**Hand-over after the visit to the sun visor plant**

They drive five screws by hand into every visor carrier. Some get forgotten, some strip. They want a floor-standing automatic screw fastening machine that one standing operator loads by hand. Other visor makers asked for the same, each with its own visor, so reckon on 30 machines a year. A change of visor must leave the machine's axes undisturbed.

**The work.** Polypropylene carrier, 420 x 120 x 8 mm, with four windows through it. The screw holes span 300 x 75 mm, in seats 7 wide and 3 deep. Screws are M3 x 8 pan head, head 5.6 x 2.4.

**Targets**
- Five screws in 20 s, without loading.
- Torque settable from 0.3 to 1.0 N m; a missing or badly seated screw must be reported.
- A visor laid down 3 mm off must still find its place.
- At least 500 screws per refill.
- Payload 3 kg at the screwdriving tool and 5 kg on the fixture, which must also bear 150 N from a leaning hand.
- Visor height 900 to 1,150 mm above the floor.
- No more than 900 wide, 900 deep and 1,900 high; 250 kg at most. They move it between lines by hand.
- 220 V, 750 W in the cycle; shop air at 5 to 6 bar.

**Safety.** Starting takes both hands, and letting go stops it. Nothing may drop when power fails. Electrics open only with a key. Their safety officer will judge the distance from buttons to moving parts on site.

It runs two shifts in a dry, clean hall. Price level: middle; they compare us with other builders.

Our shop is the usual one for this trade: machining, sheet metal, welding, fitting and wiring in house, with outside suppliers for castings, mouldings, gears, grinding, heat treatment, coatings, plastics, springs, circuit boards and catalogue parts.

## Design

**What the visor and the operator ask for**

Twenty seconds for five screws is 4 s each. An M3 x 8 has 16 turns, which take 1.0 s at 1,000 rpm, so 3 s remain for moving, feeding and pressing. I allow 16 kg moving with the head sideways and 20 kg with the fixture, payloads included, at 10 m/s²: 160 N and 200 N.

**Decisions**

1. **The visor travels, the head spans it.** The fixture moves front to back (Y, 230 mm); the head moves sideways (X, 330 mm) and up and down (Z, 150 mm). If the head did all three, X and Z, about 20 kg, would ride on sliding posts, and the operator would load under the tool. Here the visor's rear edge waits 75 mm in front of the bit. With the head raised 90 mm, the nose passes 19 mm over the tallest stop.
   - With 300 mm of travel the fixture would pass the posts at 12 mm and the hood's front right post at 10 mm, where a finger could be caught. Y ends 25 mm sooner at the rear and 45 mm sooner at the front: even with the buffers pressed, 12 mm past the end, all these posts have the 25 mm that ISO 13854 asks for a finger. The farthest screw needs 175 of the 230 mm.
   - Y's belt cover, side sheets and end plates stand 82 mm high, which leaves 4 mm under the fixture, too little for a fingertip. At 78 mm they would leave 8.

2. **Screws are blown to the nose.** Fetching each one from a pick-up point 250 mm away costs about 1.5 s. A screw 10.4 mm long overall can't turn over in a 6.2 mm bore, so it suits a hose. The next one arrives while the axes move.

3. **One kind of axis, three times.** Each is a 16 x 16 ball screw between two 15 mm rails, driven 1:1 by a 400 W servo.
   - Speed: 3,000 rpm x 16 mm = 800 mm/s. A 5 mm lead would give only 250.
   - Thrust: 1.27 N m x 2π / 0.016 m x 0.85 = 420 N, against 160 and 200 N needed. Spinning up rotor, screw and pulleys takes about 0.3 N m more, which makes 0.9 of the rated 1.27 N m. Z lifts about 6 kg, or 60 N, and 120 N as it speeds up.
   - Peak thrust is 1,270 N; screw rating is 7.1 kN.
   - Belt pull on the 19.1 mm pulley radius is 66 N, and 199 N at peak, to be confirmed with the belt's supplier.
   - In line, motor and coupling would stretch Y to about 675 of the table's 700 mm. A belt folds the motor back beside the screw.
   - A 16 mm lead runs back under load, so the Z motor has a spring brake.

4. **A stiff bottom, a light top.** The base is welded 40 x 40 x 3 steel tube, whose corners can't work loose as the machine is rolled about. Its 10 mm steel table carries the Y axis and two aluminium posts, 15 x 120 x 406. Their seats are milled in one set-up, so both axes start from one plane. The hood only holds panels, cables and screen, so it is bolted from slotted aluminium profile. Its front is open for loading.
   - Sideways the posts are the soft spot. With both ends held, 160 N x 347³ / (24 x 69,000 x 33,750) = 0.12 mm of sway. It must settle before the nose comes down.

5. **The bit has its own stroke.** Z sets the nose 1.5 mm above the visor and stays there. A 16 x 75 air cylinder then pushes the screwdriver down through a spring. Pushing with Z would let a 420 N axis press on a plastic part. The spring gives about 55 N as the screw starts and 43 N as it seats. The cylinder has π x 8² x 0.5 = 100 N at 5 bar, enough to compress it fully.
   - Without air the screwdriver on its saddle, about 0.8 kg, could sink by up to 75 mm, so a pilot-operated check valve on the cylinder's lifting port shuts the air in. The head valve falls back to lifting when its current goes, in a power cut or when a start button is let go; one that fell back to lowering would open the check valve.

6. **A nose that holds one screw.** Two sprung jaws form a funnel in which the screw hangs until the bit pushes it out. The jaws are hardened O1, the nose 42CrMo4, because every screw rubs through them. A ring sensor reports the screw's arrival, another the seating depth. A screw counts as good only if the clutch trips at depth.

7. **A fixture that forgives and comes off.** Islands in an acetal nest enter the visor's four windows with 0.3 mm of play. Ramps of 30° lead it in from 3.5 mm aside. Two air clamps hold its ends. The nest comes off by eight M5 screws, then the rest of the fixture by four more, located by two dowels, without touching the axes.

8. **The feeder lives in the base.** A grooved blade lifts screws out of the hopper onto a vibrating track; a shuttle carries one at a time to the blow port. A vibrating bowl would shake all the screws all day; the blade rests while the track is full. Its cylinder has a check valve like the bit's, and a control valve that falls back to lifting; without them the blade could sink by up to 50 mm inside the case. From track to shuttle the screws step down by 0.4 mm, so heads don't catch. The track is hardened and ground, the escapement brass.

9. **Electrics face backwards.** They sit on the back of a phenolic board, behind locked rear and left doors. The front doors, which have no lock, open on the feeder. Letting go of a start button acts through the safety relay, not the PLC: it cuts the head and clamp valves and the screwdriver, and brakes the drives.

10. **Cables hang in loops.** Head cables go up the rear right corner and hang from the hood to a mast on the Z axis. The screw hose is laid at 80 mm radius, since a tight bend goes oval and grips the heads.

**Making 30 a year**

No moulds or dies pay at this volume.
- Base: sawn tube and laser-cut sheet, welded in a jig, powder coated with threads masked.
- Axis bases, carriages, posts, head plate and saddle: milled 6061. Rails and bearing units are pushed against one shoulder milled together with their seats.
- Axis covers and door frames: laser-cut DC01, mostly bent.
- Panes: laser-cut acrylic. The right pane, with its air recess, is routed flame-retardant polycarbonate.
- Nest, locators and clamp jaws: milled acetal, which spares the visor.
- Springs: coiled; the cushion spring is shot peened because every screw strokes it.
- Bought: motors, drives, ball screws, rails, bearings, belts, cylinders, valves, screwdriver, vibrator, screen, switchgear, castors and fasteners.

**Assembly and service**

1. Weld and coat the base; fit castors and mains inlet.
2. Slide in the wired board, then the feeder.
3. Fit the right pane, air unit and doors.
4. Bolt the posts to the table from below, then lay the table on the base.
5. Build Y, X and Z. Tighten each nut's screws last, when it has centred itself.
6. Fit the head, then the fixture.
7. Lower the hood; add screen, panels and button plate.
8. Lay cables and hose; test earth bonds and stop circuit; set throttles, depth and torque; teach the holes.

The feeder's sloping hatch lifts off to clear a jam, and its track and escapement covers have thumb screws. Hatch and lid still lack switches that stop blade and shuttle through the safety relay. Before work on the screwdriver or the blade, hold it up and press its check valve's hand release; the blade's lies behind the feeder's front side.

**Check against the brief**

| Target | Verdict |
|---|---|
| Five screws in 20 s | To be tested. About 2.1 s each (hop 0.2, down 0.2, bit 0.2, thread 1.0, bit back 0.25, up 0.2), so about 12 s with clamping, plus any wait for the screw, which is sent only once the bit is back |
| 0.3 to 1.0 N m | Met: clutch range 0.2 to 1.6; the motor's rated 0.55 is passed only for the moment of seating |
| Bad screws reported | To be tested |
| 3 mm misplacement | Met: 3.5 |
| 500 screws | To be tested; about 700 estimated at the fill mark |
| 3 kg and 5 kg | Met on rated thrust, as above; the bit's cylinder lifts with π x (8² - 3²) x 0.5 = 86 N at 5 bar |
| 150 N on the fixture | Met: at the fixture plate's front left corner, 150 x 262 / 66 / 2 + 150 x 157 / 43 / 2 + 38 = 610 N on the worst guide block, rated 4.61 kN |
| Visor height | Met: 1,037 mm |
| 900 x 900 x 1,900 | Met: 812 x 793 x 1,718 over pulls, hinges and screw heads |
| 250 kg, moved by hand | To be weighed; about 200 estimated, on four levelling castors for 250 kg each |
| 220 V, 750 W | To be tested; about 1,400 W for moments while all axes speed up |
| Air at 5 to 6 bar | Met: at 5 bar the bit's cylinder gives 100 N, and its spring takes 21 + 27 x 1.5 = 62 N at most; the air unit bears 10 bar |
| Two-hand start | To be tested on the finished circuit |
| Nothing drops | Met at rest: Z's brake holds 60 x 0.016 / 2π = 0.15 N m, where such brakes are made for the motor's rated 1.27, and check valves shut in 5 bar under the raised screwdriver and blade. The screwdriver on its saddle, about 0.8 kg, needs 8 / (π x (8² - 3²)) = 0.046 N/mm², or 0.5 bar; the blade, about 0.5 kg with its screws, 5 / (π x 8²) = 0.025 N/mm², or 0.25 bar. To be tested: how far each runs on if the power fails halfway down |
| Key to electrics | Missed in part: rear and left doors need a key, but from the unlocked front a hand can reach round the board through gaps of 110 mm; the terminals there are finger-safe. Sheets screwed on from the locked side must close the gaps round the board, with grommets for hose and cables; the drives' cooling then has to be checked. Still to be worked out are the sheets' shape round the air recess and its bracket, and the place of each hose and cable that passes the board |
| Visor change | Met: the twelve M5 screws hold only nest and fixture, none an axis |
| Middle price | Not costed; parts and shop hours must be priced before release |
| Two shifts, dry clean hall | Rails met: (4.61 / 0.61)³ x 50 km = 21,600 km even under the leaning hand, at about 1 m a visor. IP20 switchgear suits the hall. Not shown: the cushion spring's fatigue life, to be worked out, and the wear of bit and jaws, to be tested |

**Weak spots**
- The start buttons are only about 180 to 195 mm from the fixture, less than ISO 13855 asks. Where it applies, the site must add a guard.

The model that follows still lacks the sheets round the board and the feeder's switches. I won't release it until they are in.

design.py (build123d, millimetres) builds the pieces and their assembly, and ends with product, the parts list, where each made piece names the folder of its shop programs. Its other words: bodies: what moves as one, the first standing still; joins: how the copies of a body hold; joints: a tree, each at 0 in the pose drawn; stops: copies that meet at the end of a range; couples: gears, screws, belts and cables; followers: pushed along until they touch; springs: their two ends; cables: drawn only; order: each copy with the way it comes from, and how far; show: about six seconds of the product at work; carries: the load of its use; yearly: how many are made in a year; spec: the ratings, loads, sizes and flows of such a product; drives: what moves each axis; tools: tool points with their payload. Part 1 of 6:

FILE: design.py
"""Automatic screw fastening machine: a three-axis Cartesian robot with a blow-fed screwdriver, in a hooded cabinet."""

import math

from build123d import *


UP, DOWN, RIGHT, LEFT, BACK, FRONT = (0, 0, 1), (0, 0, -1), (1, 0, 0), (-1, 0, 0), (0, 1, 0), (0, -1, 0)
SIDES = (-1, 1)

# Metric coarse screws and their holes
PITCH = {3: 0.5, 4: 0.7, 5: 0.8, 6: 1, 8: 1.25, 12: 1.75}
CORE = {3: 2.5, 4: 3.3, 5: 4.2, 6: 5, 8: 6.8, 12: 10.2}
CLEAR = {3: 3.4, 4: 4.5, 5: 5.5, 6: 6.6, 8: 9}
COUNTERBORE = {3: 6.5, 4: 8, 5: 10, 6: 11, 8: 15}
CAP_HEAD = {3: 5.5, 4: 7, 5: 8.5, 6: 10, 8: 13}
BUTTON_HEAD = {3: 5.7, 4: 7.6, 5: 9.5, 6: 10.5, 8: 14}
HEX_KEY = {3: 2.5, 4: 3, 5: 4, 6: 5, 8: 6}
SUNK_HEAD = 2.24  # ISO 10642, times the thread
LEAD_IN = 0.5
EDGE_BREAK = 0.25  # on cut edges that a hand meets
DOWEL_TIGHT = 0.02  # the hole that keeps a dowel is reamed under size; its mate is H7
DOWEL_FLOAT = 0.5  # of two dowels, the second has this much room each way in a slot
DATUM_H, SEAT_PLAY = 1.5, 0.5  # rails, blocks and bearing units are screwed down against one milled shoulder; the other stands off
CLINCH_HOLE = 4.2  # for M3
WELD_BUSH = {5: (9, 10), 6: (12, 12)}  # diameter and length of the threaded bushes in the tubes' walls
WELD_CHAMFER = 1
SHEET, BEND_R = 1.5, 1.5
PORT_D = 24  # holes for cable grommets

# Welded base
WIDTH, DEPTH = 800, 700
CASTOR_H, FOOT_W, FOOT_T = 106, 100, 12
TUBE, TUBE_WALL, TUBE_R = 40, 3, 5
TABLE_Z, TABLE_T = 890, 10
SEAT_DEPTH, SEAT_MARGIN, SEAT_R = 1, 4, 11  # bare seats for the gantry posts and the Y module, milled in one set-up
SEAT_Z = TABLE_Z - SEAT_DEPTH
FRAME_Z0, FRAME_Z1 = CASTOR_H + FOOT_T, TABLE_Z - TABLE_T
POST_X, POST_Y = (WIDTH - TUBE) / 2, (DEPTH - TUBE) / 2
SPAN_X, SPAN_Y = WIDTH - 2 * TUBE, DEPTH - 2 * TUBE
SILL_Z = FRAME_Z0 + TUBE
FLOOR_T, FLOOR_LAP = 2, 17
FLOOR_Z = SILL_Z + FLOOR_T
BEARER_Y = (-70, 96)
VENT_D = 3.5  # lets the air out of a tube as it is welded shut
TABLE_SCREW_X = (-300, 0, 300)
TABLE_PORTS = [(-335, -258, 25), (335, -258, 25), (303, -225, 20)]
LOOM_HOLE, LOOM_D, LOOM_BRACKET_Z, Y_PORT, Y_PORT_D = (305, 262), 76, 1540, (-195, -60), 30
LOOM_PITCH = 12  # the cables' diameters by column and row: first those that go on to the hood
MOTOR_CABLE, BRAKE_MOTOR_CABLE, ENCODER_CABLE = 7, 9, 5
HOOD_LOOM = {(1, 1): ENCODER_CABLE, (1, 2): BRAKE_MOTOR_CABLE, (2, 0): 3, (0, 3): 5, (1, 3): 6, (2, 3): 5, (3, 1): 8, (3, 2): 5, (3, 3): 4}
TABLE_LOOM = {**HOOD_LOOM, (0, 0): 2.5, (1, 0): 2.5, (3, 0): 3, (0, 1): ENCODER_CABLE, (0, 2): MOTOR_CABLE}

# Doors and panes
DOOR_T, DOOR_GAP, DOOR_LIFT, DOOR_BORDER, DOOR_PIVOT = 20, 4, 3, 15, 11
DOOR_W, DOOR_H = SPAN_X / 2 - DOOR_GAP - 1.5, FRAME_Z1 - 2 * TUBE - SILL_Z - 2 * DOOR_LIFT
SIDE_DOOR_W, SIDE_DOOR_H = SPAN_Y / 2 - DOOR_GAP - 1.5, DOOR_H + TUBE
DOOR_SWING, FLOOR_CATCH = 113, 28
PANE_T, PANE_INSET = 3, 4
SIDE_W, SIDE_BORDER, SIDE_PANE_T = SPAN_Y - 2 * DOOR_GAP, 20, 4
PANE_X = WIDTH / 2 - SHEET - SIDE_PANE_T
PANE_SCREWS = [(s * (SIDE_W / 2 - 13), z) for s in SIDES for z in (-270, 0, 270)] + [(s * 120, t * (SIDE_DOOR_H / 2 - 13)) for s in SIDES for t in SIDES]
PIVOT_HOLE, PIVOT_SLOT = 6.4, 11  # the slots take up the weldment's scatter
STRIKER_L, STRIKER_H, STRIKER_T, STRIKER_EDGE, STRIKER_PITCH = 26, 14, 2, 15, 12
LOCK_D, LOCK_EDGE, LOCK_DROP, LOCK_GRIP, LOCK_SQUARE, CAM_L, CAM_T = 16, 40, 32, TUBE - SHEET + 0.5, 6, 50, 3
PULL_PITCH, PULL_EDGE, PULL_HOLE = 96, 24, 4.5
RECESS_W, RECESS_H, RECESS_D, RECESS_Z, DRIP_ANGLE = 224, 260, 100, 419, 27
INLET_W, INLET_H, INLET_D, INLET_FOOT = 120, 58, 32, (100, 20)
INLET_X, INLET_Z = PANE_X - 1 - INLET_D, FLOOR_Z + INLET_FOOT[1] + SHEET + INLET_H / 2
INLET_COVER = (70, 54, 35 + SHEET)
C14_CUTOUT = (27.4, 19.8)  # IEC 60320 C14, screw mounting
C14_EARS = [(s * 20, 0) for s in SIDES]
G_QUARTER = (13.157, 1.337)  # ISO 228 G1/4: diameter and pitch
AIR_UNIT_X, AIR_UNIT_Z, AIR_UNIT_PITCH = 338, 466, 34
AIR_SCREW_RISE, AIR_BRACKET_H, AIR_BRACKET_T = 58, 50, 4
AIR_SCREWS = [(s * AIR_UNIT_PITCH / 2, AIR_UNIT_Z + AIR_SCREW_RISE) for s in SIDES]

# Console
CONSOLE_OUT, CONSOLE_LEDGE, CONSOLE_H, CONSOLE_SLOPE = 83, 16, 76, 25
CONSOLE_DROP = (CONSOLE_OUT - CONSOLE_LEDGE) * math.tan(math.radians(CONSOLE_SLOPE))
BUTTON_PLATE, BUTTON_PLATE_T, BUTTON_PITCH = (346, 62), 2, 47
BUTTON_SCREWS = [(sx * 167, sy * 24) for sx in SIDES for sy in SIDES]
BUTTON_HOLE, LAMP_HOLE, ROCKER_HOLE = 22.3, 16.2, (22.2, 30.2)  # IEC 60947-5-1 panel holes
CONSOLE_PORT_X, CONSOLE_PORT_RISE = 200, 2

# Hood
PROFILE, SLOT_W, SLOT_LIP = 40, 8.2, 4.5  # 40 x 40, slot 8
HOOD_W, HOOD_Y0, HOOD_Y1, HOOD_H = 790, -270, 345, 820
HOOD_D, HOOD_Y, HOOD_Z = HOOD_Y1 - HOOD_Y0, (HOOD_Y0 + HOOD_Y1) / 2, TABLE_Z + HOOD_H
HOOD_POST_X, HOOD_POST_Y = (HOOD_W - PROFILE) / 2, (HOOD_D - PROFILE) / 2
HOOD_BOLT = 200  # from the middle of a bottom rail
END_THREAD, KEY_HOLES = 20, (7.5, 7)
GUARD_T = 5
SIDE_SCREWS = [(s * HOOD_POST_Y, z) for s in SIDES for z in (-330, 0, 330)] + [(s * 252, t * (HOOD_H - PROFILE) / 2) for s in SIDES for t in SIDES]
ROOF_SCREWS = [(s * x, t * y) for x, y in ((HOOD_POST_X, 252), (315, HOOD_POST_Y)) for s in SIDES for t in SIDES]
HOOD_DOOR_W, HOOD_DOOR_H, HOOD_DOOR_SWING = 351, 736, 167
HINGE_X, HINGE_Z, HINGE_HOLE, HINGE_PITCH, HINGE_T = 357, 253, 18, 30, 5
CATCH_X, CATCH_PITCH = 42, 32
SCREEN_BOX = (230, 200, 56)
SCREEN, SCREEN_GLASS, SCREEN_CUTOUT, SCREEN_RISE = (200, 146), (154, 87), (192, 138), 6  # 7-inch panel
SCREEN_CLIP_X, SCREEN_SCREW_X = 60, 85

# Linear modules: x runs along the screw from the motor plate, y across, z up from the base's underside
MODULE_L, MODULE_W, Z_MODULE_L, Z_MODULE_W, MODULE_T = 505, 120, 455, 100, 12
END_T, END_H, MOTOR_PLATE_H, END_SCREW_Y = 10, 66, 82, 40
RAIL_W, RAIL_H, RAIL_PITCH, RAIL_Y, RAIL_START, RAIL_SINK = 15, 10, 40, 33, 27, 4.5  # MGN15
RAIL_L, Z_RAIL_L, BIT_RAIL_L = 456, 406, 225
BLOCK_L, BLOCK_W, BLOCK_H, BLOCK_X = 42, 32, 16, 21.5
BLOCK_HOLES = [(sx * 10, sy * 12.5) for sx in SIDES for sy in SIDES]
SCREW_D, SCREW_LEAD, SCREW_Z = 16, 16, MODULE_T + 25
FIXED_L, FLOATING_L, SUPPORT_W, SUPPORT_Y, SUPPORT_SEAT = 25, 20, 60, 23, 31  # BK12 and BF12
FIXED_HOLES = [(x, s * SUPPORT_Y) for x in (6, 19) for s in SIDES]
FLOATING_BEARING = (10, 26, 8)  # 6000; it slides in the BF12, and a circlip keeps it on the screw
CIRCLIP_GROOVE, CIRCLIP_SLOT, CIRCLIP_T, CIRCLIP_B = 9.6, 1.1, 1, 1.8  # DIN 471, 10 x 1
CIRCLIP_LUG, CIRCLIP_LUG_W, CIRCLIP_HOLE, CIRCLIP_GAP = 3.3, 3, 1.5, 2.4
NUT_D, NUT_L, NUT_FLANGE, NUT_FLANGE_T, NUT_FLATS, NUT_PCD = 32, 38, 53, 10, 38, 42
NUT_GROOVE = (22, 2.5)  # in the base, for the nut's flange
NUT_HOLES = [(NUT_PCD / 2 * math.cos(math.radians(a)), NUT_PCD / 2 * math.sin(math.radians(a))) for a in (60, 120, 240, 300)]
CARRIAGE_L, CARRIAGE_W, CARRIAGE_Z0, CARRIAGE_Z1, KEEL_W, KEEL_Z, BLOCK_SCREW_GRIP = 86, 98, MODULE_T + BLOCK_H, 68, 33, 14, 17
CARRIAGE_HOLES = [(sx * 17, sy * RAIL_Y) for sx in SIDES for sy in SIDES]
CARRIAGE_DOWELS = [(0, s * RAIL_Y) for s in SIDES]
MOTOR_W, MOTOR_L, BRAKE_MOTOR_L, MOTOR_PILOT, MOTOR_PCD, MOTOR_FLANGE, SHAFT_D, SHAFT_L = 60, 110, 146, 50, 70, 7, 14, 30  # 60 mm servo flange
MOTOR_HOLES = [(MOTOR_PCD / 2 * math.cos(math.radians(a)), MOTOR_PCD / 2 * math.sin(math.radians(a))) for a in (45, 135, 225, 315)]
MOTOR_SLIDE = (-3, 1)  # toward the screw to fit the belt, away to tighten it
MOTOR_SEAT, NUT_BORE = MOTOR_PILOT + 0.1, NUT_D + 0.5
MOTOR_TORQUE, MOTOR_PEAK, DRIVE_EFFICIENCY = 1.27, 3.8, 0.85
BELT_PITCH, BELT_W, PULLEY_TEETH, BELT_CENTRES, Z_BELT_CENTRES = 5, 9, 24, 115, 90  # HTD 5M
PULLEY_R = PULLEY_TEETH * BELT_PITCH / (2 * math.pi)
PULLEY_X, HUB_D, HUB_L, PULLEY_L, JOURNAL_D = -11.5, 27, 8, 22, 10
KEYS, KEY_L, KEY_Z = {SHAFT_D: (5, 3, 2.3), JOURNAL_D: (3, 1.8, 1.4)}, 16, 20.5  # DIN 6885: width, depth in the shaft and in the hub
MOTOR_MARGIN, COVER_DEPTH, Z_COVER_W = 36, 27 + SHEET, 72
COVER_SCREWS, Z_COVER_SCREWS = [(-26, 11), (52, 11)], [(s * 26, -5) for s in SIDES]
SIDE_SHEET_H, SIDE_LIP, Y_SIDE_LIP, STRIP_W = 64, 10, 20, 50
# A limit switch trips 1 past the range, and its drive stops the axis from 800 mm/s within 7. The buffers stand 7 to 10 past the range;
# a pair (600 N/mm) takes an unbraked 7.4 J in 5 of squeeze, and metal meets metal 14 or more past the range.
BUFFER_D, BUFFER_L, BUFFERS = 16, 20, [(s * 39, SCREW_Z) for s in SIDES]
BUFFER_PILLARS = {"X": (15, 20), "Y": (60, 75), "Z": (120, 40)}  # at the motor's end and the far end
LIMIT_Y, LIMIT_X, Z_LIMIT_X = -55, {"X": (32, 468), "Y": (77, 413)}, (157, 379)
LIMIT_T, LIMIT_HEAD, LIMIT_REACH = 6, 7.5, 15
VANE_L, VANE_GAP, VANE_SCREWS = 74, 1, [(s * BLOCK_X, 36) for s in SIDES]
LEAD_HOLES = [(x, LIMIT_Y) for x in (11, MODULE_L - 11)]  # for the limit switches' leads
SPARE_HOLES, Y_SHEET_HOLES, X_END_HOLE_Y = [(311, 50), (MODULE_L - 11, 50)], [(15, 49), (55, 36)], 25
SHEET_SCREW_X = (21, 48, 140, 180)  # from each end; Z has only the first, and one in the middle

# Gantry and the modules' places
GANTRY_X, GANTRY_Y, GANTRY_T, GANTRY_D, GANTRY_H, GANTRY_TOP = 170, 180, 15, 120, 406, 40
GANTRY_BOLTS, GANTRY_DOWELS = (15, 60, 105), (36, 84)
TIE_D, TIE_Y, TIE_Z, TIE_THREAD = 20, 60, 178, 2.5  # the thread's depth, times its size
X_ORIGIN, X_HEIGHT, Y_ORIGIN, Z_ORIGIN = 228, 1236, -230, 1555
X_AT, Y_AT, Z_AT = 85, 145, 333  # the carriages, from their motor plates
X_RANGE, Y_RANGE, Z_RANGE = (-330, 0), (-15, 215), (-10, 140)  # Y keeps the fixture 25 from all posts, even with its buffers pressed
MOUNT_HOLES = [(X_ORIGIN + s * GANTRY_X, t * 51) for s in SIDES for t in SIDES]
MOUNT_DOWELS = [(X_ORIGIN + s * GANTRY_X, 0) for s in SIDES]
HEAD_X, Z_MODULE_Y = X_ORIGIN - X_AT, GANTRY_Y - CARRIAGE_Z1
MAST_W, MAST_H, MAST_T, MAST_BAR, MAST_BAR_Z, MAST_EYE = 30, 121, 6, (80, 15), 77, 14
MAST_CABLES, OVER_MAST_BAR, CLIP_R, CLIP_SCREW = (-29.5, -20, 26), 5, 4.1, 9
ANCHOR_X, ANCHOR_Z, ANCHOR_OUT, ANCHOR_GLANDS, ANCHOR_SCREWS = (-50, 29), 15, 33, (-37, -12, 13), [(s * 8, 32) for s in SIDES]  # from the mast's foot
GLANDS = (("Gland", 12), ("Gland", 12), ("Motor gland", 16))  # they stay on their leads, which slip in through slots
DUCT, DUCT_AT, DUCT_SCREW_Y, DUCT_PORT_Y = (50, 360, 32 + SHEET), (308, 16), 120, 40

# Head: origin on the spindle's axis, level with the head plate's lower edge
SPINDLE_OFFSET, HEAD_Z, PLATE_Y = 13, 1060, 49
HEAD_W, HEAD_H, HEAD_T = 100, 260, 10
SPINDLE_X, SPINDLE_Y = HEAD_X + SPINDLE_OFFSET, Z_MODULE_Y - CARRIAGE_Z1 - HEAD_T - PLATE_Y
HEAD_CARRIAGE_Z = Z_ORIGIN - Z_AT - HEAD_Z
DRIVER_D, DRIVER_L, DRIVER_Z, TORQUE_COVER_L = 33, 227, 116, 39
BIT_D, BIT_L, BIT_Z, BIT_STROKE, CUSHION = 4, 120, 12, 75, 27  # the cushion gives 22.5 as a screw meets its hole, 25.5 if it misses
SADDLE_W, SADDLE_T, SADDLE_Z0, SADDLE_Z1, CLAMP_H, CLAMP_GAP, CLAMP_SCREW_X, CAP_T = 56, 12, 134, 191, 19, 1, 22, 25
BIT_RAIL_Y = PLATE_Y + DATUM_H
SADDLE_Y, SADDLE_BLOCK_Z, SADDLE_LIP = BIT_RAIL_Y - BLOCK_H, 152, 3
PUSH_X, PUSH_Y, PUSH_BAR_H, PUSH_SCREW_X, FLAG_X, FLAG_L = -44, SADDLE_Y - SADDLE_T / 2, 12, 20, 30, 32.5
FLAG_D, FLAG_NECK, FLAG_RELIEF, FLAG_STUD, FLAG_SET = 5, 3, 1.5, 14, 6  # screwed 2 in or out to set the depth signal, and locked
PUSH_JOURNAL, PUSH_GUIDE, PUSH_COLLAR, PUSH_FLATS, PUSH_THREADS = 7, 10, (14, 16), (12, 7), ((6, 13), (4, 11))
PUSH_BUSH, PUSH_BUSH_FLANGE, STOP_COLLAR = (8, 10, 12), (15, 1), (4.3, 14, 3)  # the rod floats 0.5 each way in the bush: only the rail guides the saddle
PUSH_BUSH_TIGHT = 0.04
CUSHION_SPRING = dict(wire=1.4, outer=14, active_coils=13, free_length=67, fitted_length=53)  # 21 N at rest, 55 N as a screw starts, 43 N when it seats
SPRING_SEAT = PUSH_BUSH_FLANGE[1] + CUSHION_SPRING["fitted_length"]
CYLINDER_Z, CYLINDER_L, BIT_SWITCH_Z, BRACKET_T, BRACKET_W = 231, 127, 101, 12, 30  # ISO 6432, 16 x 75
BIT_CHECK, LIFT_CHECK = (-16, 0, 6, CYLINDER_L - 6), (0, -20, 8, 72)  # the check valves' x and y on their cylinders, and the heights of the lifting and the lowering port
HOLDER_Z0, HOLDER_Z1, HOLDER_W, HOLDER_FOOT = 16, 30, 26, 42
DEPTH_SENSOR_Z, DEPTH_RING_T = (17, 46), 6  # the flag pin's tip reaches the ring's mouth, where it switches, as the screw seats
NOSE_W, NOSE_D, NOSE_Z, NOSE_BORE, NOSE_SCREW_Y = 14, 22, -26.7, 6.2, 7.5  # bore for M3 pan heads
BUSH_D, BUSH_BORE, BUSH_IN_NOSE, BUSH_SEAT, BUSH_PLAY, BUSH_TIGHT = 8, BIT_D + 0.8, 4, 4.5, 0.04, 0.03  # the bush only steadies the bit, the jaws centre it
FEED_TUBE = (7.94, 0.9)  # 5/16 x 0.035 inch
JOINER_BORE = 7.7  # 3% under the tube
HOSE_R = 80  # the screw hose's bends: a tight one goes oval and grips the screws' heads
HOSE_ARCH, HOSE_LOOP_Z, HOSE_RISE_Y = (250, 100, 1650), 1450, 305  # it arches forward beside the Z module, hangs in a loop and rises behind the mast
DRIVER_LEAD_BOW = 15  # the screwdriver's lead bows out past the spindle, with slack for Z and the bit stroke together
FEED_ANGLE, FEED_Z, FEED_D, FEED_SEAT, FEED_L, FEED_CHEEK = 35, -14, 8, 11, 40, 13
FEED_MOUTH, FEED_BOSS_W = 23, 11  # a flat square to the feed branch, on which its drill starts
JAW_W, JAW_TIP_Z, JAW_FLOOR, JAW_PIVOT, JAW_SPRING_Z, JAW_SWING, JAW_PIN = 8, -45, 5, (8, -14), -4, 10, 2
JAW_SHELF_Z, JAW_KNEE_Z, JAW_BED_Z, JAW_RELIEF = NOSE_Z - 0.3, -24, 4, 3.2
JAW_MOUTH, JAW_THROAT, JAW_SEAT_Z, JAW_FUNNEL = 7, 3.2, -39, 50  # mouth and seat are funnels of this angle
JAW_SPRING = dict(wire=0.4, outer=3, active_coils=6, free_length=8.2, fitted_length=6)
JAW_POCKET = 2.5  # the depth of the spring's seat in the jaw

# Fixture: origin over the Y screw, on top of the fixture plate
RISER_H, FIXTURE_T = 18, 12
FIXTURE_Z, FIXTURE_X, CARRIAGE_Y = SEAT_Z + CARRIAGE_Z1 + RISER_H + FIXTURE_T, 15, Y_ORIGIN + Y_AT
FIXTURE_OUTLINE = [(-262, -242), (148, -242), (148, -180), (345, -180), (345, -72), (125, -72), (125, -42), (-125, -42), (-125, -72), (-315, -72), (-315, -160), (-262, -160)]
BAR_H, BAR_L, BAR_Y, BAR_SCREW_Y = 36, 124, -178, (-14, 26)
WIDE_BAR_X, NARROW_BAR_X = (-99, 106), (-65, 45)
NEST_L, NEST_Y0, NEST_Y1, NEST_T, ISLAND_H = 400, -226, -90, 14, 8
WORK_L, WORK_Y0, WORK_T = 420, -210, 8
WORK_Z = BAR_H + NEST_T
WORK_PLAY, RAMP_ANGLE, RAMP_W = 0.3, 30, 3.5  # islands, guides, locators and back stop lead the work in
RAMP_H = RAMP_W / math.tan(math.radians(RAMP_ANGLE))
WORK_SINK, JAW_GAP, BIT_OVER_SEAT = 3, 1.5, 1  # a seat's depth, the jaws' tips over the work, the bit's tip over the seat
WINDOW_X, WINDOW_Y, WINDOW_R = [(-118, -22), (-14, 66), (74, 150), (170, 210)], (-205, -140), 6
WORK_SCREW_L, WORK_SCREWS = 8, [(x, -115) for x in (-160, -55, 45, 140)] + [(-160, -190)]
GUIDE_X, GUIDE_Y, GUIDE_SCREW_Y = (-150, 170), (-250, WORK_Y0 - WORK_PLAY), -219
LOCATOR_X, LOCATOR = (-75, 0, 120), (26, 10, 34)
CLAMP_X, CLAMP_Y, CLAMP_BODY, CLAMP_STROKE, CLAMP_PLATE_T = 258, -132, (62, 50, 28), 20, 8
CLAMP_HOLES, CLAMP_GROOVE_Y, CLAMP_SWITCH_X = [(-12, 0), (-50, 0)], 15, (-36, -14)
SPARE_STROKE = 5  # left in a cylinder when a jaw meets the work, or the shuttle its stop
STAND_X, STAND_Y, STAND = 81, -73, (46, 8, 99)
FINGER_T, FINGER_SCREW_Z = STAND_Y - NEST_Y1, (64, 82)
ISLAND_AT, ISLAND, SHELF_T = (207, -210), (96, 48, 36), 4
ISLAND_PORT_X, ISLAND_PORT_Z = (-27, -9, 9, 27), 6  # each outlet has a throttle, which meters the clamp's exhaust
SENSOR_STAND_AT = (-228, -182)
FIXTURE_LEADS, FIXTURE_CLIP_Y = {-1: 220, 1: 210}, -82  # signal lead and air tube, under the plate

# Feeder: origin under the middle of its case
FEEDER_AT, FEEDER_FOOT_H = (-38, -97), 10
FEEDER_L, FEEDER_W, FEEDER_H, FEEDER_LOW, FEEDER_KNEE, FEEDER_R, FEEDER_BASE_T = 425, 255, 280, 202, -21, 20, 8
FEEDER_FEET = [(sx * 180, sy * 95) for sx in SIDES for sy in SIDES]
FEEDER_TIES, FEEDER_TIE_D, FEEDER_SCREW_X = [(-200, 182), (200, 224)], 10, (-150, 150)
FEEDER_PLUG, FEEDER_PLUG_D = (-63, 84), 44
FEEDER_OUTLET, FEEDER_PORT = (92, 100), (-100, 40)
LID_X, LID, FILLER = 48, (112, 226), (90, 150)  # the opening under the lid lies inside the hopper
HATCH, HATCH_OPENING = (184, FEEDER_W + 4), (150, 200)  # the sloping face lifts off, to clear the track and the escapement
HOPPER_L, HOPPER_W, HOPPER_TOP, HOPPER_KNEE, HOPPER_FLOOR, HOPPER_LIP, HOPPER_FOOT = 96, 160, 262, 226, 170, 154, 20
FILL_MARK_Z, JET_AT = 202, (-12, 215)  # about 700 screws, which lie below the outlet's sill; the jet blows across just over the hanging heads
BLADE_T, BLADE_FOOT, BLADE_Z, BLADE_H, BLADE_SLOPE, BLADE_LIFT, BLADE_PLAY = 6, (10, 11), 92, 64, 25, 50, 0.6  # too narrow for a screw to lie across
GROOVE_W, GROOVE_DEPTH, GROOVE_FLARE, HEAD_WAY, HEAD_ROOM = 3.4, 10, (4.4, 2), 6.5, 3  # for M3 x 8 screws with heads 5.6 x 2.4
TRACK_X, TRACK_W, TRACK_Z0, TRACK_Z1 = (-99, -2.5), 30, 184, 204
TRACK_NOSE_W, TRACK_GAP = 10, 0.5  # its nose reaches through the escapement's wall up to the shuttle, with room to vibrate
TRACK_COVER_T, TRACK_COVER_SCREWS, TRACK_SENSOR_X = 2, [(-88, 9.5), (-58, 9.5)], -34  # the track counts as full at 14 screws
SILL_STEP, SHUTTLE_STEP = 1, -0.4  # from the track's top: each joint in the screws' way steps down
TRACK_HOLES, VIBRATOR_X = [(-82, -9), (-42, 9)], -62
VIBRATOR_HOLES = [(VIBRATOR_X + s * 26, s * 17) for s in SIDES]
DECK_X, DECK_W, DECK_H, DECK_POST, DECK_SCREW_X = (-139, -26), 44, 98, (-119, 10), (-124, -42)
SHIM_T = 2  # picked from 1.5 to 2.5 to suit the vibrator, so that the track steps down into the shuttle
GATE_X, GATE_Y, GATE_Z0, GATE_Z1, GATE_COVER_T = (-139, -103), (-40, 44), 178, 210, 3
GATE_HOLES, GATE_DOWELS, GATE_COVER_SCREWS, RAM_THREAD = [(-133, -15), (-133, 3)], [(-124, -15), (-124, 3)], [(-132, -31), (-132, 34)], 10
SHUTTLE_X, SHUTTLE_T, SHUTTLE_Y, SHUTTLE_Z, SHUTTLE_STROKE, SHUTTLE_ROD_Z, DROP_X = -114, 5.5, (-26, 14), 191, 20, 200, -122  # one head thick
FEEDER_CONTROL_AT, FEEDER_VALVES_AT = (165, 24), (165, -48)
THROTTLE_PORTS, BLOW_PORT, VALVES_H = [(-20, -18), (-20, 0), (-20, 18), (0, 9), (0, -9)], (20, 0), 46  # blade up and down, jet, shuttle back and forth
THROTTLE, BLOW_REGULATOR = (10, 24, 6), (15, 40, 12)  # diameter, height and knob; the blade is set to 300 mm/s and the blow air to 1 bar

# Electrical board; its parts are placed by (x, z) on its back
PANEL, PANEL_Y, PANEL_Z, UPRIGHT, UPRIGHT_X, PANEL_SCREW_Z = (500, 616, 15), 86, 486, 20, 225, (215, 760)
UPRIGHT_WALL, UPRIGHT_R = 2, 3
DIN_L, DIN_Z, DIN_SCREW_X = 380, (520, 370), (-180, 180)  # EN 60715 rail 35 x 7.5
DRIVE, DRIVE_X, DRIVE_Z = (42, 160, 130), (170, 110, 50), 695
DRIVE_PLUGS = {"earth": (-76, 6), "mains": (-56, 30), "control": (-18, 26), "motor": (18, 24), "encoder": (54, 20), "safety": (72, 10)}
DRIVER_SUPPLY, DRIVER_SUPPLY_X = (65, 150, 40), -25
PCB, PCB_AT, PCB_STANDOFF = (110, 70, 1.6), (-140, 690), 10
PCB_HOLES = [(sx * 50, sy * 30) for sx in SIDES for sy in SIDES]
PCB_TERMINALS = {"supply": (-32, -27), "inputs": (16, -27), "head": (-27, 27), "clamps": (6, 27), "feeder": (32, 27)}
DUMP_VALVE, DUMP_VALVE_AT = (110, 40, 50), (130, 250)

# Earth points on floor, table, button plate and hood, each for one lug
EARTH_STUD, TABLE_EARTH, PLATE_EARTH, HOOD_EARTH = (215, 180), (-141, 250), (-BUTTON_PITCH / 2, -14), (HOOD_POST_X - LOOM_HOLE[0], -60)
LUG_T, LUG_REACH, LUG_TUBE, SPRING_WASHER_T, TOOTHED_WASHER_T, STUD_FLANGE = 1.6, 14, 4.2, 0.9, 0.5, 0.8


# ---------------------------------------------------------------- features


def spot(point, way=UP, x=None):
    """A place whose z axis points along way."""
    return Plane(origin=point, x_dir=x, z_dir=way).location


def on_top(points, z, way=UP):
    return [spot((x, y, z), way) for x, y in points]


def on_front(points, y, way=FRONT):
    return [spot((x, y, z), way) for x, z in points]


def on_side(points, x, way=RIGHT):
    return [spot((x, y, z), way) for y, z in points]


def about(size, middle=0):
    return middle - size / 2, middle + size / 2


def block(xs, ys, zs, radius=0, mode=Mode.ADD):
    """A block between two values of x, y and z, its upright edges rounded."""
    with BuildPart(mode=Mode.PRIVATE) as lump:
        with Locations((min(xs), min(ys), min(zs))):
            Box(*(max(v) - min(v) for v in (xs, ys, zs)), align=Align.MIN)
        if radius:
            fillet(lump.edges().filter_by(Axis.Z), radius)
    add(lump.part, mode=mode)


def pocket(xs, ys, zs, radius=0):
    block(xs, ys, zs, radius, Mode.SUBTRACT)


def boss(d, height, spots):
    with Locations(*spots):
        Cylinder(d / 2, height, align=(Align.CENTER, Align.CENTER, Align.MIN))


def bored(d, depth, spots):
    """Flat-bottomed or through holes."""
    with Locations(*spots):
        Cylinder(d / 2, depth, align=(Align.CENTER, Align.CENTER, Align.MAX), mode=Mode.SUBTRACT)


def drilled(d, depth, spots):
    """Blind holes that end in the drill's point."""
    bored(d, depth, spots)
    with Locations(*[s * Pos(0, 0, -depth) for s in spots]):
        Cone(0, d / 2, 0.3 * d, align=(Align.CENTER, Align.CENTER, Align.MAX), mode=Mode.SUBTRACT)


def tapped(size, depth, spots):
    """Blind threads, drilled three pitches deeper."""
    drilled(CORE[size], depth + 3 * PITCH[size], spots)
    bored(size, depth, spots)


def counterbored(size, depth, sink, spots):
    bored(CLEAR[size], depth, spots)
    bored(COUNTERBORE[size], sink, spots)


def dowel_slot(d, depth, first, second):
    """For the second of two dowels: H7 wide, and pointing at the first."""
    with BuildSketch(Plane(second.position, first.position - second.position, Plane(second).z_dir), mode=Mode.PRIVATE) as slot:
        SlotCenterToCenter(2 * DOWEL_FLOAT, d)
    extrude(slot.sketch, amount=-depth, mode=Mode.SUBTRACT)


def dowel_seats(d, depth, spots):
    """An H7 hole and a slot, right through."""
    bored(d, depth, spots[:1])
    dowel_slot(d, depth, *spots)


def mouth(d, across, spots):
    """A 90 degree cone at the mouth of holes."""
    with Locations(*spots):
        Cone(d / 2, across / 2, (across - d) / 2, align=(Align.CENTER, Align.CENTER, Align.MAX), mode=Mode.SUBTRACT)


def countersunk(size, depth, spots):
    bored(CLEAR[size], depth, spots)
    mouth(CLEAR[size], SUNK_HEAD * size, spots)


def outline(points, plane=Plane.XY, radius=0):
    with BuildSketch(plane, mode=Mode.PRIVATE) as shape:
        turn = sum(a[0] * b[1] - b[0] * a[1] for a, b in zip(points, [*points[1:], points[0]]))
        Polygon(*(points if turn > 0 else points[::-1]), align=None)
        if radius:
            fillet(shape.vertices(), radius)
    return shape.sketch


def turned(points, mode=Mode.ADD):
    """Revolves (radius, z) points about z."""
    revolve(outline(points, Plane.XZ).faces(), Axis.Z, mode=mode)


def folded(points, plane, t=SHEET, r=BEND_R):
    """The section of a bent sheet that lies to the left of the line through points."""
    path = [Vector(*p) for p in points]
    ways = [(b - a).normalized() for a, b in zip(path, path[1:])]
    lefts = [Vector(-w.Y, w.X) for w in ways]
    other = [p + (a + b) * (t / (1 + a.dot(b))) for p, a, b in zip(path, [lefts[0], *lefts], [*lefts, lefts[-1]])]
    with BuildSketch(plane, mode=Mode.PRIVATE) as section:
        Polygon(*path, *other[::-1], align=None)
        for near, far, a, b in zip(path[1:], other[1:], ways, ways[1:]):
            for corner, radius in zip((near, far), (r + t, r) if a.cross(b).Z > 0 else (r, r + t)):
                fillet(section.vertices().sort_by_distance(corner)[0], radius)
    return section.sketch


def pan(w, h, depth):
    """A sheet on z = 0 with four flanges folded up."""
    for across, along, plane in ((w, h, Plane.XZ), (h, w, Plane.YZ)):
        section = folded([(-across / 2, depth), (-across / 2, 0), (across / 2, 0), (across / 2, depth)], plane)
        extrude(section, amount=along / 2 - SHEET - BEND_R - 0.5, both=True)


def hexagon(flats, z0, z1, mode=Mode.ADD):
    with BuildSketch(Plane.XY.offset(z0), mode=Mode.PRIVATE) as shape:
        RegularPolygon(flats / 2, 6, major_radius=False)
    extrude(shape.sketch, amount=z1 - z0, mode=mode)


def tube(length, w=TUBE, h=TUBE, wall=TUBE_WALL, r=TUBE_R):
    """Rectangular tube along x, about the origin."""
    with BuildSketch(Plane.YZ, mode=Mode.PRIVATE) as section:
        RectangleRounded(w, h, r)
        RectangleRounded(w - 2 * wall, h - 2 * wall, r - wall, mode=Mode.SUBTRACT)
    extrude(section.sketch, amount=length / 2, both=True)


def profile_section():
    """40 x 40 aluminium profile with four 8 mm slots."""
    face, lip = PROFILE / 2, PROFILE / 2 - SLOT_LIP
    half = [(7.5, -6), (11.5, -10), (lip, -10), (lip, -SLOT_W / 2), (face, -SLOT_W / 2)]
    with BuildSketch(mode=Mode.PRIVATE) as section:
        RectangleRounded(PROFILE, PROFILE, 3)
        with PolarLocations(0, 4):
            Polygon(*half, *[(x, -y) for x, y in half[::-1]], align=None, mode=Mode.SUBTRACT)
        with GridLocations(30, 30, 2, 2):
            Rectangle(6, 6, mode=Mode.SUBTRACT)
        Circle(CORE[8] / 2, mode=Mode.SUBTRACT)
    return section.sketch


def rail_holes(length):
    count = int((length - 20) // RAIL_PITCH) + 1
    return [(k - (count - 1) / 2) * RAIL_PITCH for k in range(count)]


def sheet_screws(length):
    half = SHEET_SCREW_X if length == MODULE_L else (SHEET_SCREW_X[0], length / 2)
    return [(x, MODULE_T / 2) for x in sorted({*half, *(length - x for x in half)})]


# ---------------------------------------------------------------- standard parts


def make_cap_screw(size, length):
    with BuildPart() as screw:
        r, head = size / 2, CAP_HEAD[size] / 2
        turned([(0, -length), (0.76 * r, -length), (r, 0.24 * r - length), (r, 0), (head, 0), (head, 0.9 * size), (head - 0.1 * size, size), (0, size)])
        hexagon(HEX_KEY[size], 0.45 * size, size, Mode.SUBTRACT)
    return screw.part


def make_button_screw(size, length):
    r, head, top = size / 2, BUTTON_HEAD[size] / 2, 0.55 * size
    with BuildPart() as screw:
        with BuildSketch(Plane.XZ):
            with BuildLine():
                Polyline((0.42 * head, top), (0, top), (0, -length), (0.76 * r, -length), (r, 0.24 * r - length), (r, 0), (head, 0), (head, 0.15 * top))
                ThreePointArc((head, 0.15 * top), (0.75 * head, 0.68 * top), (0.42 * head, top))
            make_face()
        revolve(axis=Axis.Z)
        hexagon(0.62 * size, 0.4 * top, top, Mode.SUBTRACT)
    return screw.part


def make_sunk_screw(size, length):
    with BuildPart() as screw:
        r, head = size / 2, SUNK_HEAD * size / 2
        turned([(0, -length), (0.76 * r, -length), (r, 0.24 * r - length), (r, r - head), (head, 0), (0, 0)])
        hexagon(0.62 * size, -0.44 * size, 0, Mode.SUBTRACT)
    return screw.part


def make_set_screw(size, length):
    with BuildPart() as screw:
        boss(size, length, [Pos(0, 0, -length)])
        chamfer(screw.edges().sort_by(Axis.Z)[0], 0.12 * size)
        hexagon(size / 2, -2.3, 0, Mode.SUBTRACT)
    return screw.part


def make_shoulder_screw(shoulder):
    with BuildPart() as screw:  # ISO 7379, 6 dia., M5; the shoulder seats on z = 0
        turned([(0, -9.5), (2.5, -9.5), (2.5, 0), (3, 0), (3, shoulder), (5, shoulder), (5, shoulder + 4.5), (0, shoulder + 4.5)])
        hexagon(3, shoulder + 2, shoulder + 4.5, Mode.SUBTRACT)
    return screw.part


def make_nut(size, flats, height):
    with BuildPart() as nut:
        hexagon(flats, 0, height)
        Hole(size / 2)
    return nut.part


def make_ring(bore, outside, height):
    with BuildPart() as ring:
        boss(outside, height, [Pos()])
        Hole(bore / 2)
    return ring.part


def make_spring_washer():
    with BuildPart() as washer:  # DIN 127 B, M4, pressed flat
        add(make_ring(4.4, 7.6, SPRING_WASHER_T))
        pocket((0, 4), about(0.3), (0, SPRING_WASHER_T))
    return washer.part


def make_toothed_washer():
    with BuildPart() as washer:  # DIN 6798 A, M4, pressed flat
        add(make_ring(4.3, 8, TOOTHED_WASHER_T))
        with PolarLocations(4, 8):
            Box(1.6, 0.5, 2, mode=Mode.SUBTRACT)
    return washer.part


def make_circlip():
    inner, across = CIRCLIP_GROOVE / 2, (CIRCLIP_GAP + CIRCLIP_LUG_W) / 2
    down = math.sqrt((inner + CIRCLIP_LUG - CIRCLIP_HOLE) ** 2 - across**2)
    with BuildPart() as ring:  # DIN 471, as it sits in its groove
        with BuildSketch() as flat:
            with Locations((0, 0.2 * CIRCLIP_B)):  # it thins toward its lugs
                Circle(inner + 0.8 * CIRCLIP_B)
            with Locations([(s * across, -0.6 * inner) for s in SIDES]):
                Rectangle(CIRCLIP_LUG_W, inner + CIRCLIP_LUG, align=(Align.CENTER, Align.MAX))
            Circle(inner + CIRCLIP_LUG, mode=Mode.INTERSECT)
            Circle(inner, mode=Mode.SUBTRACT)
            Rectangle(CIRCLIP_GAP, inner + 2 * CIRCLIP_LUG, align=(Align.CENTER, Align.MAX), mode=Mode.SUBTRACT)
            fillet(flat.vertices(), 0.15 * CIRCLIP_B)
            with Locations([(s * across, -down) for s in SIDES]):
                Circle(CIRCLIP_HOLE / 2, mode=Mode.SUBTRACT)
        extrude(amount=CIRCLIP_T)
    return ring.part


def make_earth_stud():
    with BuildPart() as stud:  # ISO 13918 PT, M4 x 10
        boss(5.5, STUD_FLANGE, [Pos()])
        boss(4, 10, [Pos()])
    return stud.part


def make_earth_lug():
    mouth_at = on_side([(0, LUG_TUBE / 2)], LUG_REACH)
    with BuildPart() as lug:  # the wire leaves along +x
        boss(8, LUG_T, [Pos()])
        extrude(outline([(0, -4), (4, -4), (8, -1.5), (8, 1.5), (4, 4), (0, 4)]), amount=LUG_T)
        boss(LUG_TUBE - 0.1, 7, on_side([(0, LUG_TUBE / 2)], LUG_REACH, LEFT))
        bored(2.6, 7, mouth_at)
        Hole(2.15)
    return lug.part


def make_pin(d, length):
    with BuildPart() as pin:
        boss(d, length, [Pos()])
        chamfer(pin.edges().filter_by(GeomType.CIRCLE), min(0.1 * d, 0.4))
    return pin.part


def make_spring_pin(d, length):
    with BuildPart() as pin:  # ISO 8752, as it sits in its hole
        add(make_ring(0.6 * d, d, length))
        pocket((0, d), about(0.1 * d), (0, length))
    return pin.part


def make_locking_nut(size, flats, height, total):
    with BuildPart() as nut:
        hexagon(flats, 0, height)
        turned([(0, height), (0.47 * flats, height), (0.4 * flats, total), (0, total)])
        Hole(size / 2)
    return nut.part


def make_clinch_nut():
    with BuildPart() as nut:
        turned([(1.5, -0.9), (CLINCH_HOLE / 2, -0.9), (CLINCH_HOLE / 2, 0), (3.15, 0), (3.15, 1.5), (1.5, 1.5)])
    return nut.part


def make_gland(size, flats, height, bore):
    r, cap = size / 2, 0.56 * flats
    with BuildPart() as gland:
        turned([(0, -8), (r, -8), (r, 5.5), (cap, 5.5), (cap, height - 6), (r, height), (0, height)])
        hexagon(flats, 0, 3.5)
        Hole(bore / 2)
    return gland.part


def make_slot_nut(size):
    with BuildPart() as nut:  # the shoulders lie on z = 0, the slot runs along x
        turned([(0, -5), (7, -5), (9.5, -2.5), (9.5, 0), (3.9, 0), (3.9, 2.2), (0, 2.2)])
        Box(7.9, 20, 12, mode=Mode.INTERSECT)
        Hole(size / 2)
    return nut.part


def make_standoff(size, flats, length, stud):
    with BuildPart() as pillar:
        hexagon(flats, 0, length)
        boss(size, stud, [Pos(0, 0, -stud)])
        bored(size, 2.2 * size, [Pos(0, 0, length)])
    return pillar.part


def make_grommet(hole, wall):
    with BuildPart() as grommet:  # the wall lies from z = 0 down
        r = hole / 2
        turned([(r - 2, 2), (r + 3, 2), (r + 3, 0), (r, 0), (r, -wall), (r + 0.8, -wall), (r, -wall - 2), (r - 2, -wall - 2)])
    return grommet.part


def make_cable_entry(hole, wall, ways):
    with BuildPart() as entry:  # a grommet whose membrane grips each cable; ways: x, y, diameter
        add(make_grommet(hole, wall))
        boss(hole, 2, [Pos()])
        for x, y, d in ways:
            bored(d + 0.2, 2, on_top([(x, y)], 2))
    return entry.part


def loom_ways(loom):
    return [((column - 1.5) * LOOM_PITCH, (row - 1.5) * LOOM_PITCH, d) for (column, row), d in loom.items()]


def make_cable_clip():
    with BuildPart() as clip:  # the cable runs along y
        block((0, CLIP_SCREW + 5), about(10), (0, 2))
        boss(2 * CLIP_R, 10, on_front([(0, CLIP_R + 0.1)], 5))
        bored(6.2, 10, on_front([(0, CLIP_R + 0.1)], -5))
        bored(CLEAR[4], 2, on_top([(CLIP_SCREW, 0)], 2))
    return clip.part


def make_edge_clip():
    with BuildPart() as clip:  # it straddles an edge at z = 0; its tie holds a cable along y
        block(about(6), about(MAST_T + 3), (-4, 1.4))
        boss(2 * CLIP_R, 4, on_front([(0, OVER_MAST_BAR)], 2))
        bored(6.2, MAST_T + 3, on_front([(0, OVER_MAST_BAR)], -MAST_T / 2 - 1.5))
        pocket(about(6), about(MAST_T), (-4, 0))
    return clip.part


def make_rubber_foot(d, height, size, stud):
    with BuildPart() as foot:  # the stud points down from z = 0
        boss(d, height, [Pos()])
        fillet(foot.edges().sort_by(Axis.Z)[-1], 2)
        boss(size, stud, [Pos(0, 0, -stud)])
    return foot.part


def coil(wire, outer, fitted_length, **_):
    return make_ring(outer - 2 * wire, outer, fitted_length)


def make_cushion_spring():
    return coil(**CUSHION_SPRING)


def make_jaw_spring():
    return coil(**JAW_SPRING)


# ---------------------------------------------------------------- base


def pivot_spots(span, way):
    """The pivots of a pair of doors, on the top or bottom wall of a rail whose outside is -y."""
    return on_top([(s * (span / 2 - DOOR_GAP - DOOR_PIVOT), DOOR_PIVOT - TUBE / 2) for s in SIDES], way[2] * TUBE / 2, way)


RAIL_BUSHES = {
    "Door sill": (5, pivot_spots(SPAN_X, UP)),
    "Door header": (5, pivot_spots(SPAN_X, DOWN)),
    "Side rail": (5, pivot_spots(SPAN_Y, UP)),
    "Table rail": (6, on_top([(x, 0) for x in TABLE_SCREW_X], TUBE / 2)),
}


def bush_holes(rail):
    size, spots = RAIL_BUSHES[rail]
    bored(WELD_BUSH[size][0] + 0.1, TUBE_WALL, spots)


def weld_bush(size):
    d, length = WELD_BUSH[size]
    with BuildPart() as bush:  # the weld fills the chamfer, and is dressed flush
        Cylinder(d / 2, length, align=(Align.CENTER, Align.CENTER, Align.MIN))
        chamfer(bush.edges().group_by(Axis.Z)[-1], WELD_CHAMFER)
        Hole(size / 2)
    return bush.part


def make_pivot_bush():
    return weld_bush(5)


def make_table_bush():
    return weld_bush(6)


def vented_tube(length):
    tube(length)
    bored(VENT_D, TUBE_WALL, on_front([(length / 2 - 60, 0)], TUBE / 2, BACK))


def make_base_post():
    with BuildPart() as post:
        vented_tube(FRAME_Z1 - FRAME_Z0)
    return post.part


def make_door_sill():
    with BuildPart() as sill:
        vented_tube(SPAN_X)
        bush_holes("Door sill")
    return sill.part


def make_door_header():
    with BuildPart() as header:
        tube(SPAN_X)
        bush_holes("Door header")
        bored(PORT_D, TUBE, on_front([(CONSOLE_PORT_X, CONSOLE_PORT_RISE)], -TUBE / 2))
    return header.part


def make_table_rail():
    with BuildPart() as rail:
        tube(SPAN_X)
        bush_holes("Table rail")
    return rail.part


def make_side_rail():
    with BuildPart() as rail:
        vented_tube(SPAN_Y)
        bush_holes("Side rail")
    return rail.part


def make_bearer():
    with BuildPart() as bearer:
        vented_tube(SPAN_X)
    return bearer.part


def make_upright():
    length = FRAME_Z1 - TUBE - FLOOR_Z
    with BuildPart() as upright:
        tube(length, UPRIGHT, UPRIGHT, UPRIGHT_WALL, UPRIGHT_R)
        bored(CLEAR[5], UPRIGHT, on_front([(z - FLOOR_Z - length / 2, 0) for z in PANEL_SCREW_Z], -UPRIGHT / 2))
    return upright.part


def make_foot_plate():
    with BuildPart() as plate:
        block(about(FOOT_W), about(FOOT_W), (0, FOOT_T), TUBE_R)
        Hole(6)  # M12
    return plate.part


def make_floor():
    with BuildPart() as floor:
        with BuildSketch():
            Rectangle(SPAN_X + 2 * FLOOR_LAP, SPAN_Y + 2 * FLOOR_LAP)
            with GridLocations(2 * POST_X, 2 * POST_Y, 2, 2):
                RectangleRounded(TUBE + 10, TUBE + 10, TUBE_R, mode=Mode.SUBTRACT)
        extrude(amount=FLOOR_T)
        bored(4, FLOOR_T, on_top([EARTH_STUD], FLOOR_T))
        for turn, out in ((0, DEPTH), (180, DEPTH), (-90, WIDTH)):
            bored(CLEAR[5], FLOOR_T, [Rot(0, 0, turn) * Pos(s * CATCH_PITCH / 2, DOOR_T + FLOOR_CATCH - out / 2, FLOOR_T) for s in SIDES])
    return floor.part


def hood_bolts():
    return [(s * HOOD_POST_X, HOOD_Y + t * HOOD_BOLT) for s in SIDES for t in SIDES] + [(s * HOOD_BOLT, HOOD_Y + HOOD_POST_Y) for s in SIDES]


def table_dowels():
    """For the gantry posts and the Y module."""
    return [(s * GANTRY_X, GANTRY_Y + y) for s in SIDES for y in GANTRY_DOWELS] + [(-y, Y_ORIGIN + x) for x, y in MOUNT_DOWELS]


def make_table():
    with BuildPart() as table:
        block(about(WIDTH), about(DEPTH), (0, TABLE_T), TUBE_R)
        (near, far), front = cover_span(False)[0], Y_ORIGIN - END_T - COVER_DEPTH
        feet = [((near, -near), (front, Y_ORIGIN + MODULE_L + END_T)), ((-far, -near), (front, Y_ORIGIN))]
        for (x0, x1), (y0, y1) in feet + [(about(GANTRY_T, s * GANTRY_X), (GANTRY_Y, GANTRY_Y + GANTRY_D)) for s in SIDES]:
            pocket((x0 - SEAT_MARGIN, x1 + SEAT_MARGIN), (y0 - SEAT_MARGIN, y1 + SEAT_MARGIN), (TABLE_T - SEAT_DEPTH, TABLE_T), SEAT_R)
        for x, y, d in (*TABLE_PORTS, (*LOOM_HOLE, LOOM_D), (*Y_PORT, Y_PORT_D), (DUCT_AT[0], DUCT_AT[1] + DUCT_PORT_Y, Y_PORT_D), *[(-y, Y_ORIGIN + x, 11) for x, y in LEAD_HOLES]):
            bored(d, TABLE_T, on_top([(x, y)], TABLE_T))
        countersunk(6, TABLE_T, on_top([(x, s * POST_Y) for x in TABLE_SCREW_X for s in SIDES], TABLE_T))
        bored(8, TABLE_T, on_top(hood_bolts(), TABLE_T))
        bored(CLEAR[8], TABLE_T, on_top([(s * GANTRY_X, GANTRY_Y + y) for s in SIDES for y in GANTRY_BOLTS], TABLE_T))
        bored(5 - DOWEL_TIGHT, TABLE_T, on_top(table_dowels(), TABLE_T))
        tapped(4, 6.1, on_top([TABLE_EARTH], 0, DOWN))
        bored(6, TABLE_T, on_top([(y, Y_ORIGIN + x) for x, y in MOUNT_HOLES], TABLE_T))
        bored(4, TABLE_T, on_top([(DUCT_AT[0], DUCT_AT[1] + s * DUCT_SCREW_Y) for s in SIDES], TABLE_T))
    return table.part


def make_castor_body():
    with BuildPart() as body:  # the wheel trails toward +x
        boss(65, CASTOR_H - 70, [Pos(0, 0, 70)])
        boss(40, 42, [Pos(0, 0, 28)])
        boss(12, FOOT_T + 3, [Pos(0, 0, CASTOR_H)])
        block((20, 62), about(48), (72, CASTOR_H - 3), 3)
        for s in SIDES:
            block((41, 62), (s * 18, s * 24), (20, 72))
        boss(10, 48, on_front([(53, 32)], 24))
        bored(16, 50, [spot((0, 0, 28), DOWN)])
    return body.part

def make_castor_ring():
    with BuildPart() as ring:
        boss(88, 42, [Pos(0, 0, 28)])
        chamfer(ring.edges().filter_by(GeomType.CIRCLE), 2)
        Hole(20)
        pocket((20.5, 50), about(32), (28, 70))
    return ring.part


def make_castor_pad():
    with BuildPart() as pad:
        turned([(0, 0), (33, 0), (35, 2), (35, 10), (26, 17), (26, 24), (8, 24), (8, 70), (0, 70)])
        pocket((20.5, 40), about(32), (0, 28))
    return pad.part


def make_castor_wheel():
    with BuildPart() as wheel:
        boss(63, 30, on_front([(53, 32)], 15))
        fillet(wheel.edges().filter_by(GeomType.CIRCLE), 4)
        bored(10, 30, on_front([(53, 32)], -15))
    return wheel.part


def console_line():
    """The console's outside, as (y, z) from the top front edge of the frame."""
    return [(0, -TUBE_R + 2), (-CONSOLE_LEDGE, -TUBE_R + 2), (-CONSOLE_OUT, -TUBE_R + 2 - CONSOLE_DROP), (-CONSOLE_OUT, -CONSOLE_H), (0, -CONSOLE_H)]


def console_face():
    (y0, z0), (y1, z1) = console_line()[1:3]
    return Pos(0, (y0 + y1) / 2, (z0 + z1) / 2) * Rot(CONSOLE_SLOPE, 0, 0)


def make_console():
    with BuildPart() as console:
        extrude(folded(console_line(), Plane.YZ), amount=WIDTH / 2 - TUBE_R, both=True)
        with Locations(console_face()):
            Box(BUTTON_PLATE[0] - 24, BUTTON_PLATE[1] - 18, 4 * SHEET, mode=Mode.SUBTRACT)
        bored(CLINCH_HOLE, SHEET, [console_face() * s for s in on_top(BUTTON_SCREWS, 0)])
    return console.part


def make_console_end():
    with BuildPart() as end:
        extrude(outline(console_line(), radius=SHEET + BEND_R), amount=SHEET)
    return end.part


def make_button_plate():
    with BuildPart() as plate:
        with BuildSketch():
            RectangleRounded(*BUTTON_PLATE, 3)
            with Locations(*[(k * BUTTON_PITCH, 0) for k in (-3, -2, 1, 2, 3)]):
                Circle(BUTTON_HOLE / 2, mode=Mode.SUBTRACT)
            with Locations((-BUTTON_PITCH, 0)):
                Rectangle(*ROCKER_HOLE, mode=Mode.SUBTRACT)
            Circle(LAMP_HOLE / 2, mode=Mode.SUBTRACT)
        extrude(amount=BUTTON_PLATE_T)
        chamfer(plate.faces().sort_by(Axis.Z)[-1].outer_wire().edges(), EDGE_BREAK)
        bored(CLEAR[3], BUTTON_PLATE_T, on_top(BUTTON_SCREWS, BUTTON_PLATE_T))
    return plate.part


def make_push_button(d):
    with BuildPart() as button:  # the bezel lies on z = 0
        r = d / 2
        turned([(0, -30), (r - 2, -30), (r - 2, -16), (r, -16), (r, 0), (r + 1.5, 0), (r + 0.5, 2), (r - 2, 2), (r - 2, 1), (r - 2.5, 1), (r - 2.5, 2.5), (0, 2.5)])
    return button.part


def make_stop_button():
    with BuildPart() as button:
        turned([(0, -30), (9, -30), (9, -16), (11, -16), (11, 0), (13, 0), (13, 3), (8, 3), (8, 8), (15, 8), (15, 13), (10, 16), (0, 16)])
    return button.part


def make_rocker_switch():
    w, h = ROCKER_HOLE[0] - 0.2, ROCKER_HOLE[1] - 0.2
    with BuildPart() as switch:
        block(about(w), about(h), (-30, 0))
        block(about(w + 3), about(h + 3), (0, 2), 1)
        extrude(outline([(-12, 2), (12, 2), (12, 6), (0, 3.5), (-12, 3)], Plane.YZ), amount=9, both=True)
        for s in SIDES:  # spring barbs
            extrude(outline([(s * h / 2, -8), (s * (h / 2 + 0.6), -BUTTON_PLATE_T), (s * h / 2, -BUTTON_PLATE_T)], Plane.YZ), amount=5, both=True)
    return switch.part


def pane_frame(w, h, border):
    """Its outside lies on z = 0."""
    with BuildPart(mode=Mode.PRIVATE) as frame:
        pan(w, h, DOOR_T)
        pocket(about(w - 2 * border), about(h - 2 * border), (0, SHEET), 3)
        chamfer(frame.faces().sort_by(Axis.Z)[0].inner_wires()[0].edges(), EDGE_BREAK)
    add(frame.part)


def flange_spots(xs, h, sides=SIDES):
    """On the outside of a frame's top and bottom flanges."""
    return [spot((x, s * h / 2, DOOR_PIVOT), (0, s, 0)) for x in xs for s in sides]


def striker_screws(w):
    return [w / 2 - STRIKER_EDGE + s * STRIKER_PITCH / 2 for s in SIDES]


def door_frame(w, h):
    with BuildPart() as frame:  # its pivots lie toward -x
        pane_frame(w, h, DOOR_BORDER)
        bored(PIVOT_HOLE, SHEET, flange_spots([DOOR_PIVOT - w / 2], h))
        bored(CLEAR[3], SHEET, flange_spots(striker_screws(w), h))
    return frame.part


def pull_points(w):
    return [(w / 2 - PULL_EDGE, s * PULL_PITCH / 2) for s in SIDES]


def door_pane(w, h, lock):
    with BuildPart() as pane:
        block(about(w - 2 * PANE_INSET), about(h - 2 * PANE_INSET), (0, PANE_T), 3)
        bored(PULL_HOLE, PANE_T, on_top(pull_points(w), PANE_T))
        if lock:
            bored(LOCK_D + 0.3, PANE_T, on_top([(w / 2 - LOCK_EDGE, h / 2 - LOCK_DROP)], PANE_T))
    return pane.part


def make_door_frame():
    return door_frame(DOOR_W, DOOR_H)


def make_door_pane():
    return door_pane(DOOR_W, DOOR_H, lock=False)


def make_rear_door_pane():
    return door_pane(DOOR_W, DOOR_H, lock=True)


def make_side_door_frame():
    return door_frame(SIDE_DOOR_W, SIDE_DOOR_H)


def make_side_door_pane():
    return door_pane(SIDE_DOOR_W, SIDE_DOOR_H, lock=True)


def make_door_pull():
    with BuildPart() as pull:
        turned([(0, -8), (2, -8), (2, 0), (4, 0), (3, 4), (3, 7), (4.5, 9), (4, 11), (0, 11)])
    return pull.part


def make_door_striker():
    with BuildPart() as striker:  # stands on the door's bottom flange and faces the magnet
        extrude(folded([(SHEET + PANE_T + 1, 0), (DOOR_T, 0), (DOOR_T, STRIKER_H)], Plane.YZ, STRIKER_T, STRIKER_T), amount=STRIKER_L / 2, both=True)
        bored(3, STRIKER_T, on_top([(s * STRIKER_PITCH / 2, DOOR_PIVOT) for s in SIDES], STRIKER_T))
    return striker.part


def make_door_lock():
    with BuildPart() as lock:  # its bezel lies on z = 0
        turned([(5.05, 1 - LOCK_GRIP), (LOCK_D / 2, 1 - LOCK_GRIP), (LOCK_D / 2, 0), (11, 0), (10, 3), (6.5, 3), (6.5, -5), (5.05, -5)])
    return lock.part


def make_lock_core():
    with BuildPart() as core:
        turned([(0, -LOCK_GRIP), (5, -LOCK_GRIP), (5, -5), (6.4, -5), (6.4, -4), (0, -4)])
        block(about(LOCK_SQUARE), about(LOCK_SQUARE), (0.2 - LOCK_GRIP - CAM_T, 2))
        bored(4, 8, [spot((0, 0, -LOCK_GRIP - CAM_T), DOWN)])
    return core.part


def make_lock_cam():
    with BuildPart() as cam:
        block((-9, CAM_L), about(18), (0, CAM_T), 6)
        pocket(about(LOCK_SQUARE + 0.1), about(LOCK_SQUARE + 0.1), (0, CAM_T))
    return cam.part


def make_side_frame():
    with BuildPart() as frame:
        pane_frame(SIDE_W, SIDE_DOOR_H, SIDE_BORDER)
        with BuildSketch(Plane.XZ):
            with Locations(*[(s * (SIDE_W / 2 - DOOR_PIVOT), DOOR_PIVOT) for s in SIDES]):
                SlotOverall(PIVOT_SLOT, PIVOT_HOLE)
        extrude(amount=SIDE_DOOR_H, both=True, mode=Mode.SUBTRACT)
        bored(CLEAR[4], SHEET, on_top(PANE_SCREWS, SHEET))
    return frame.part
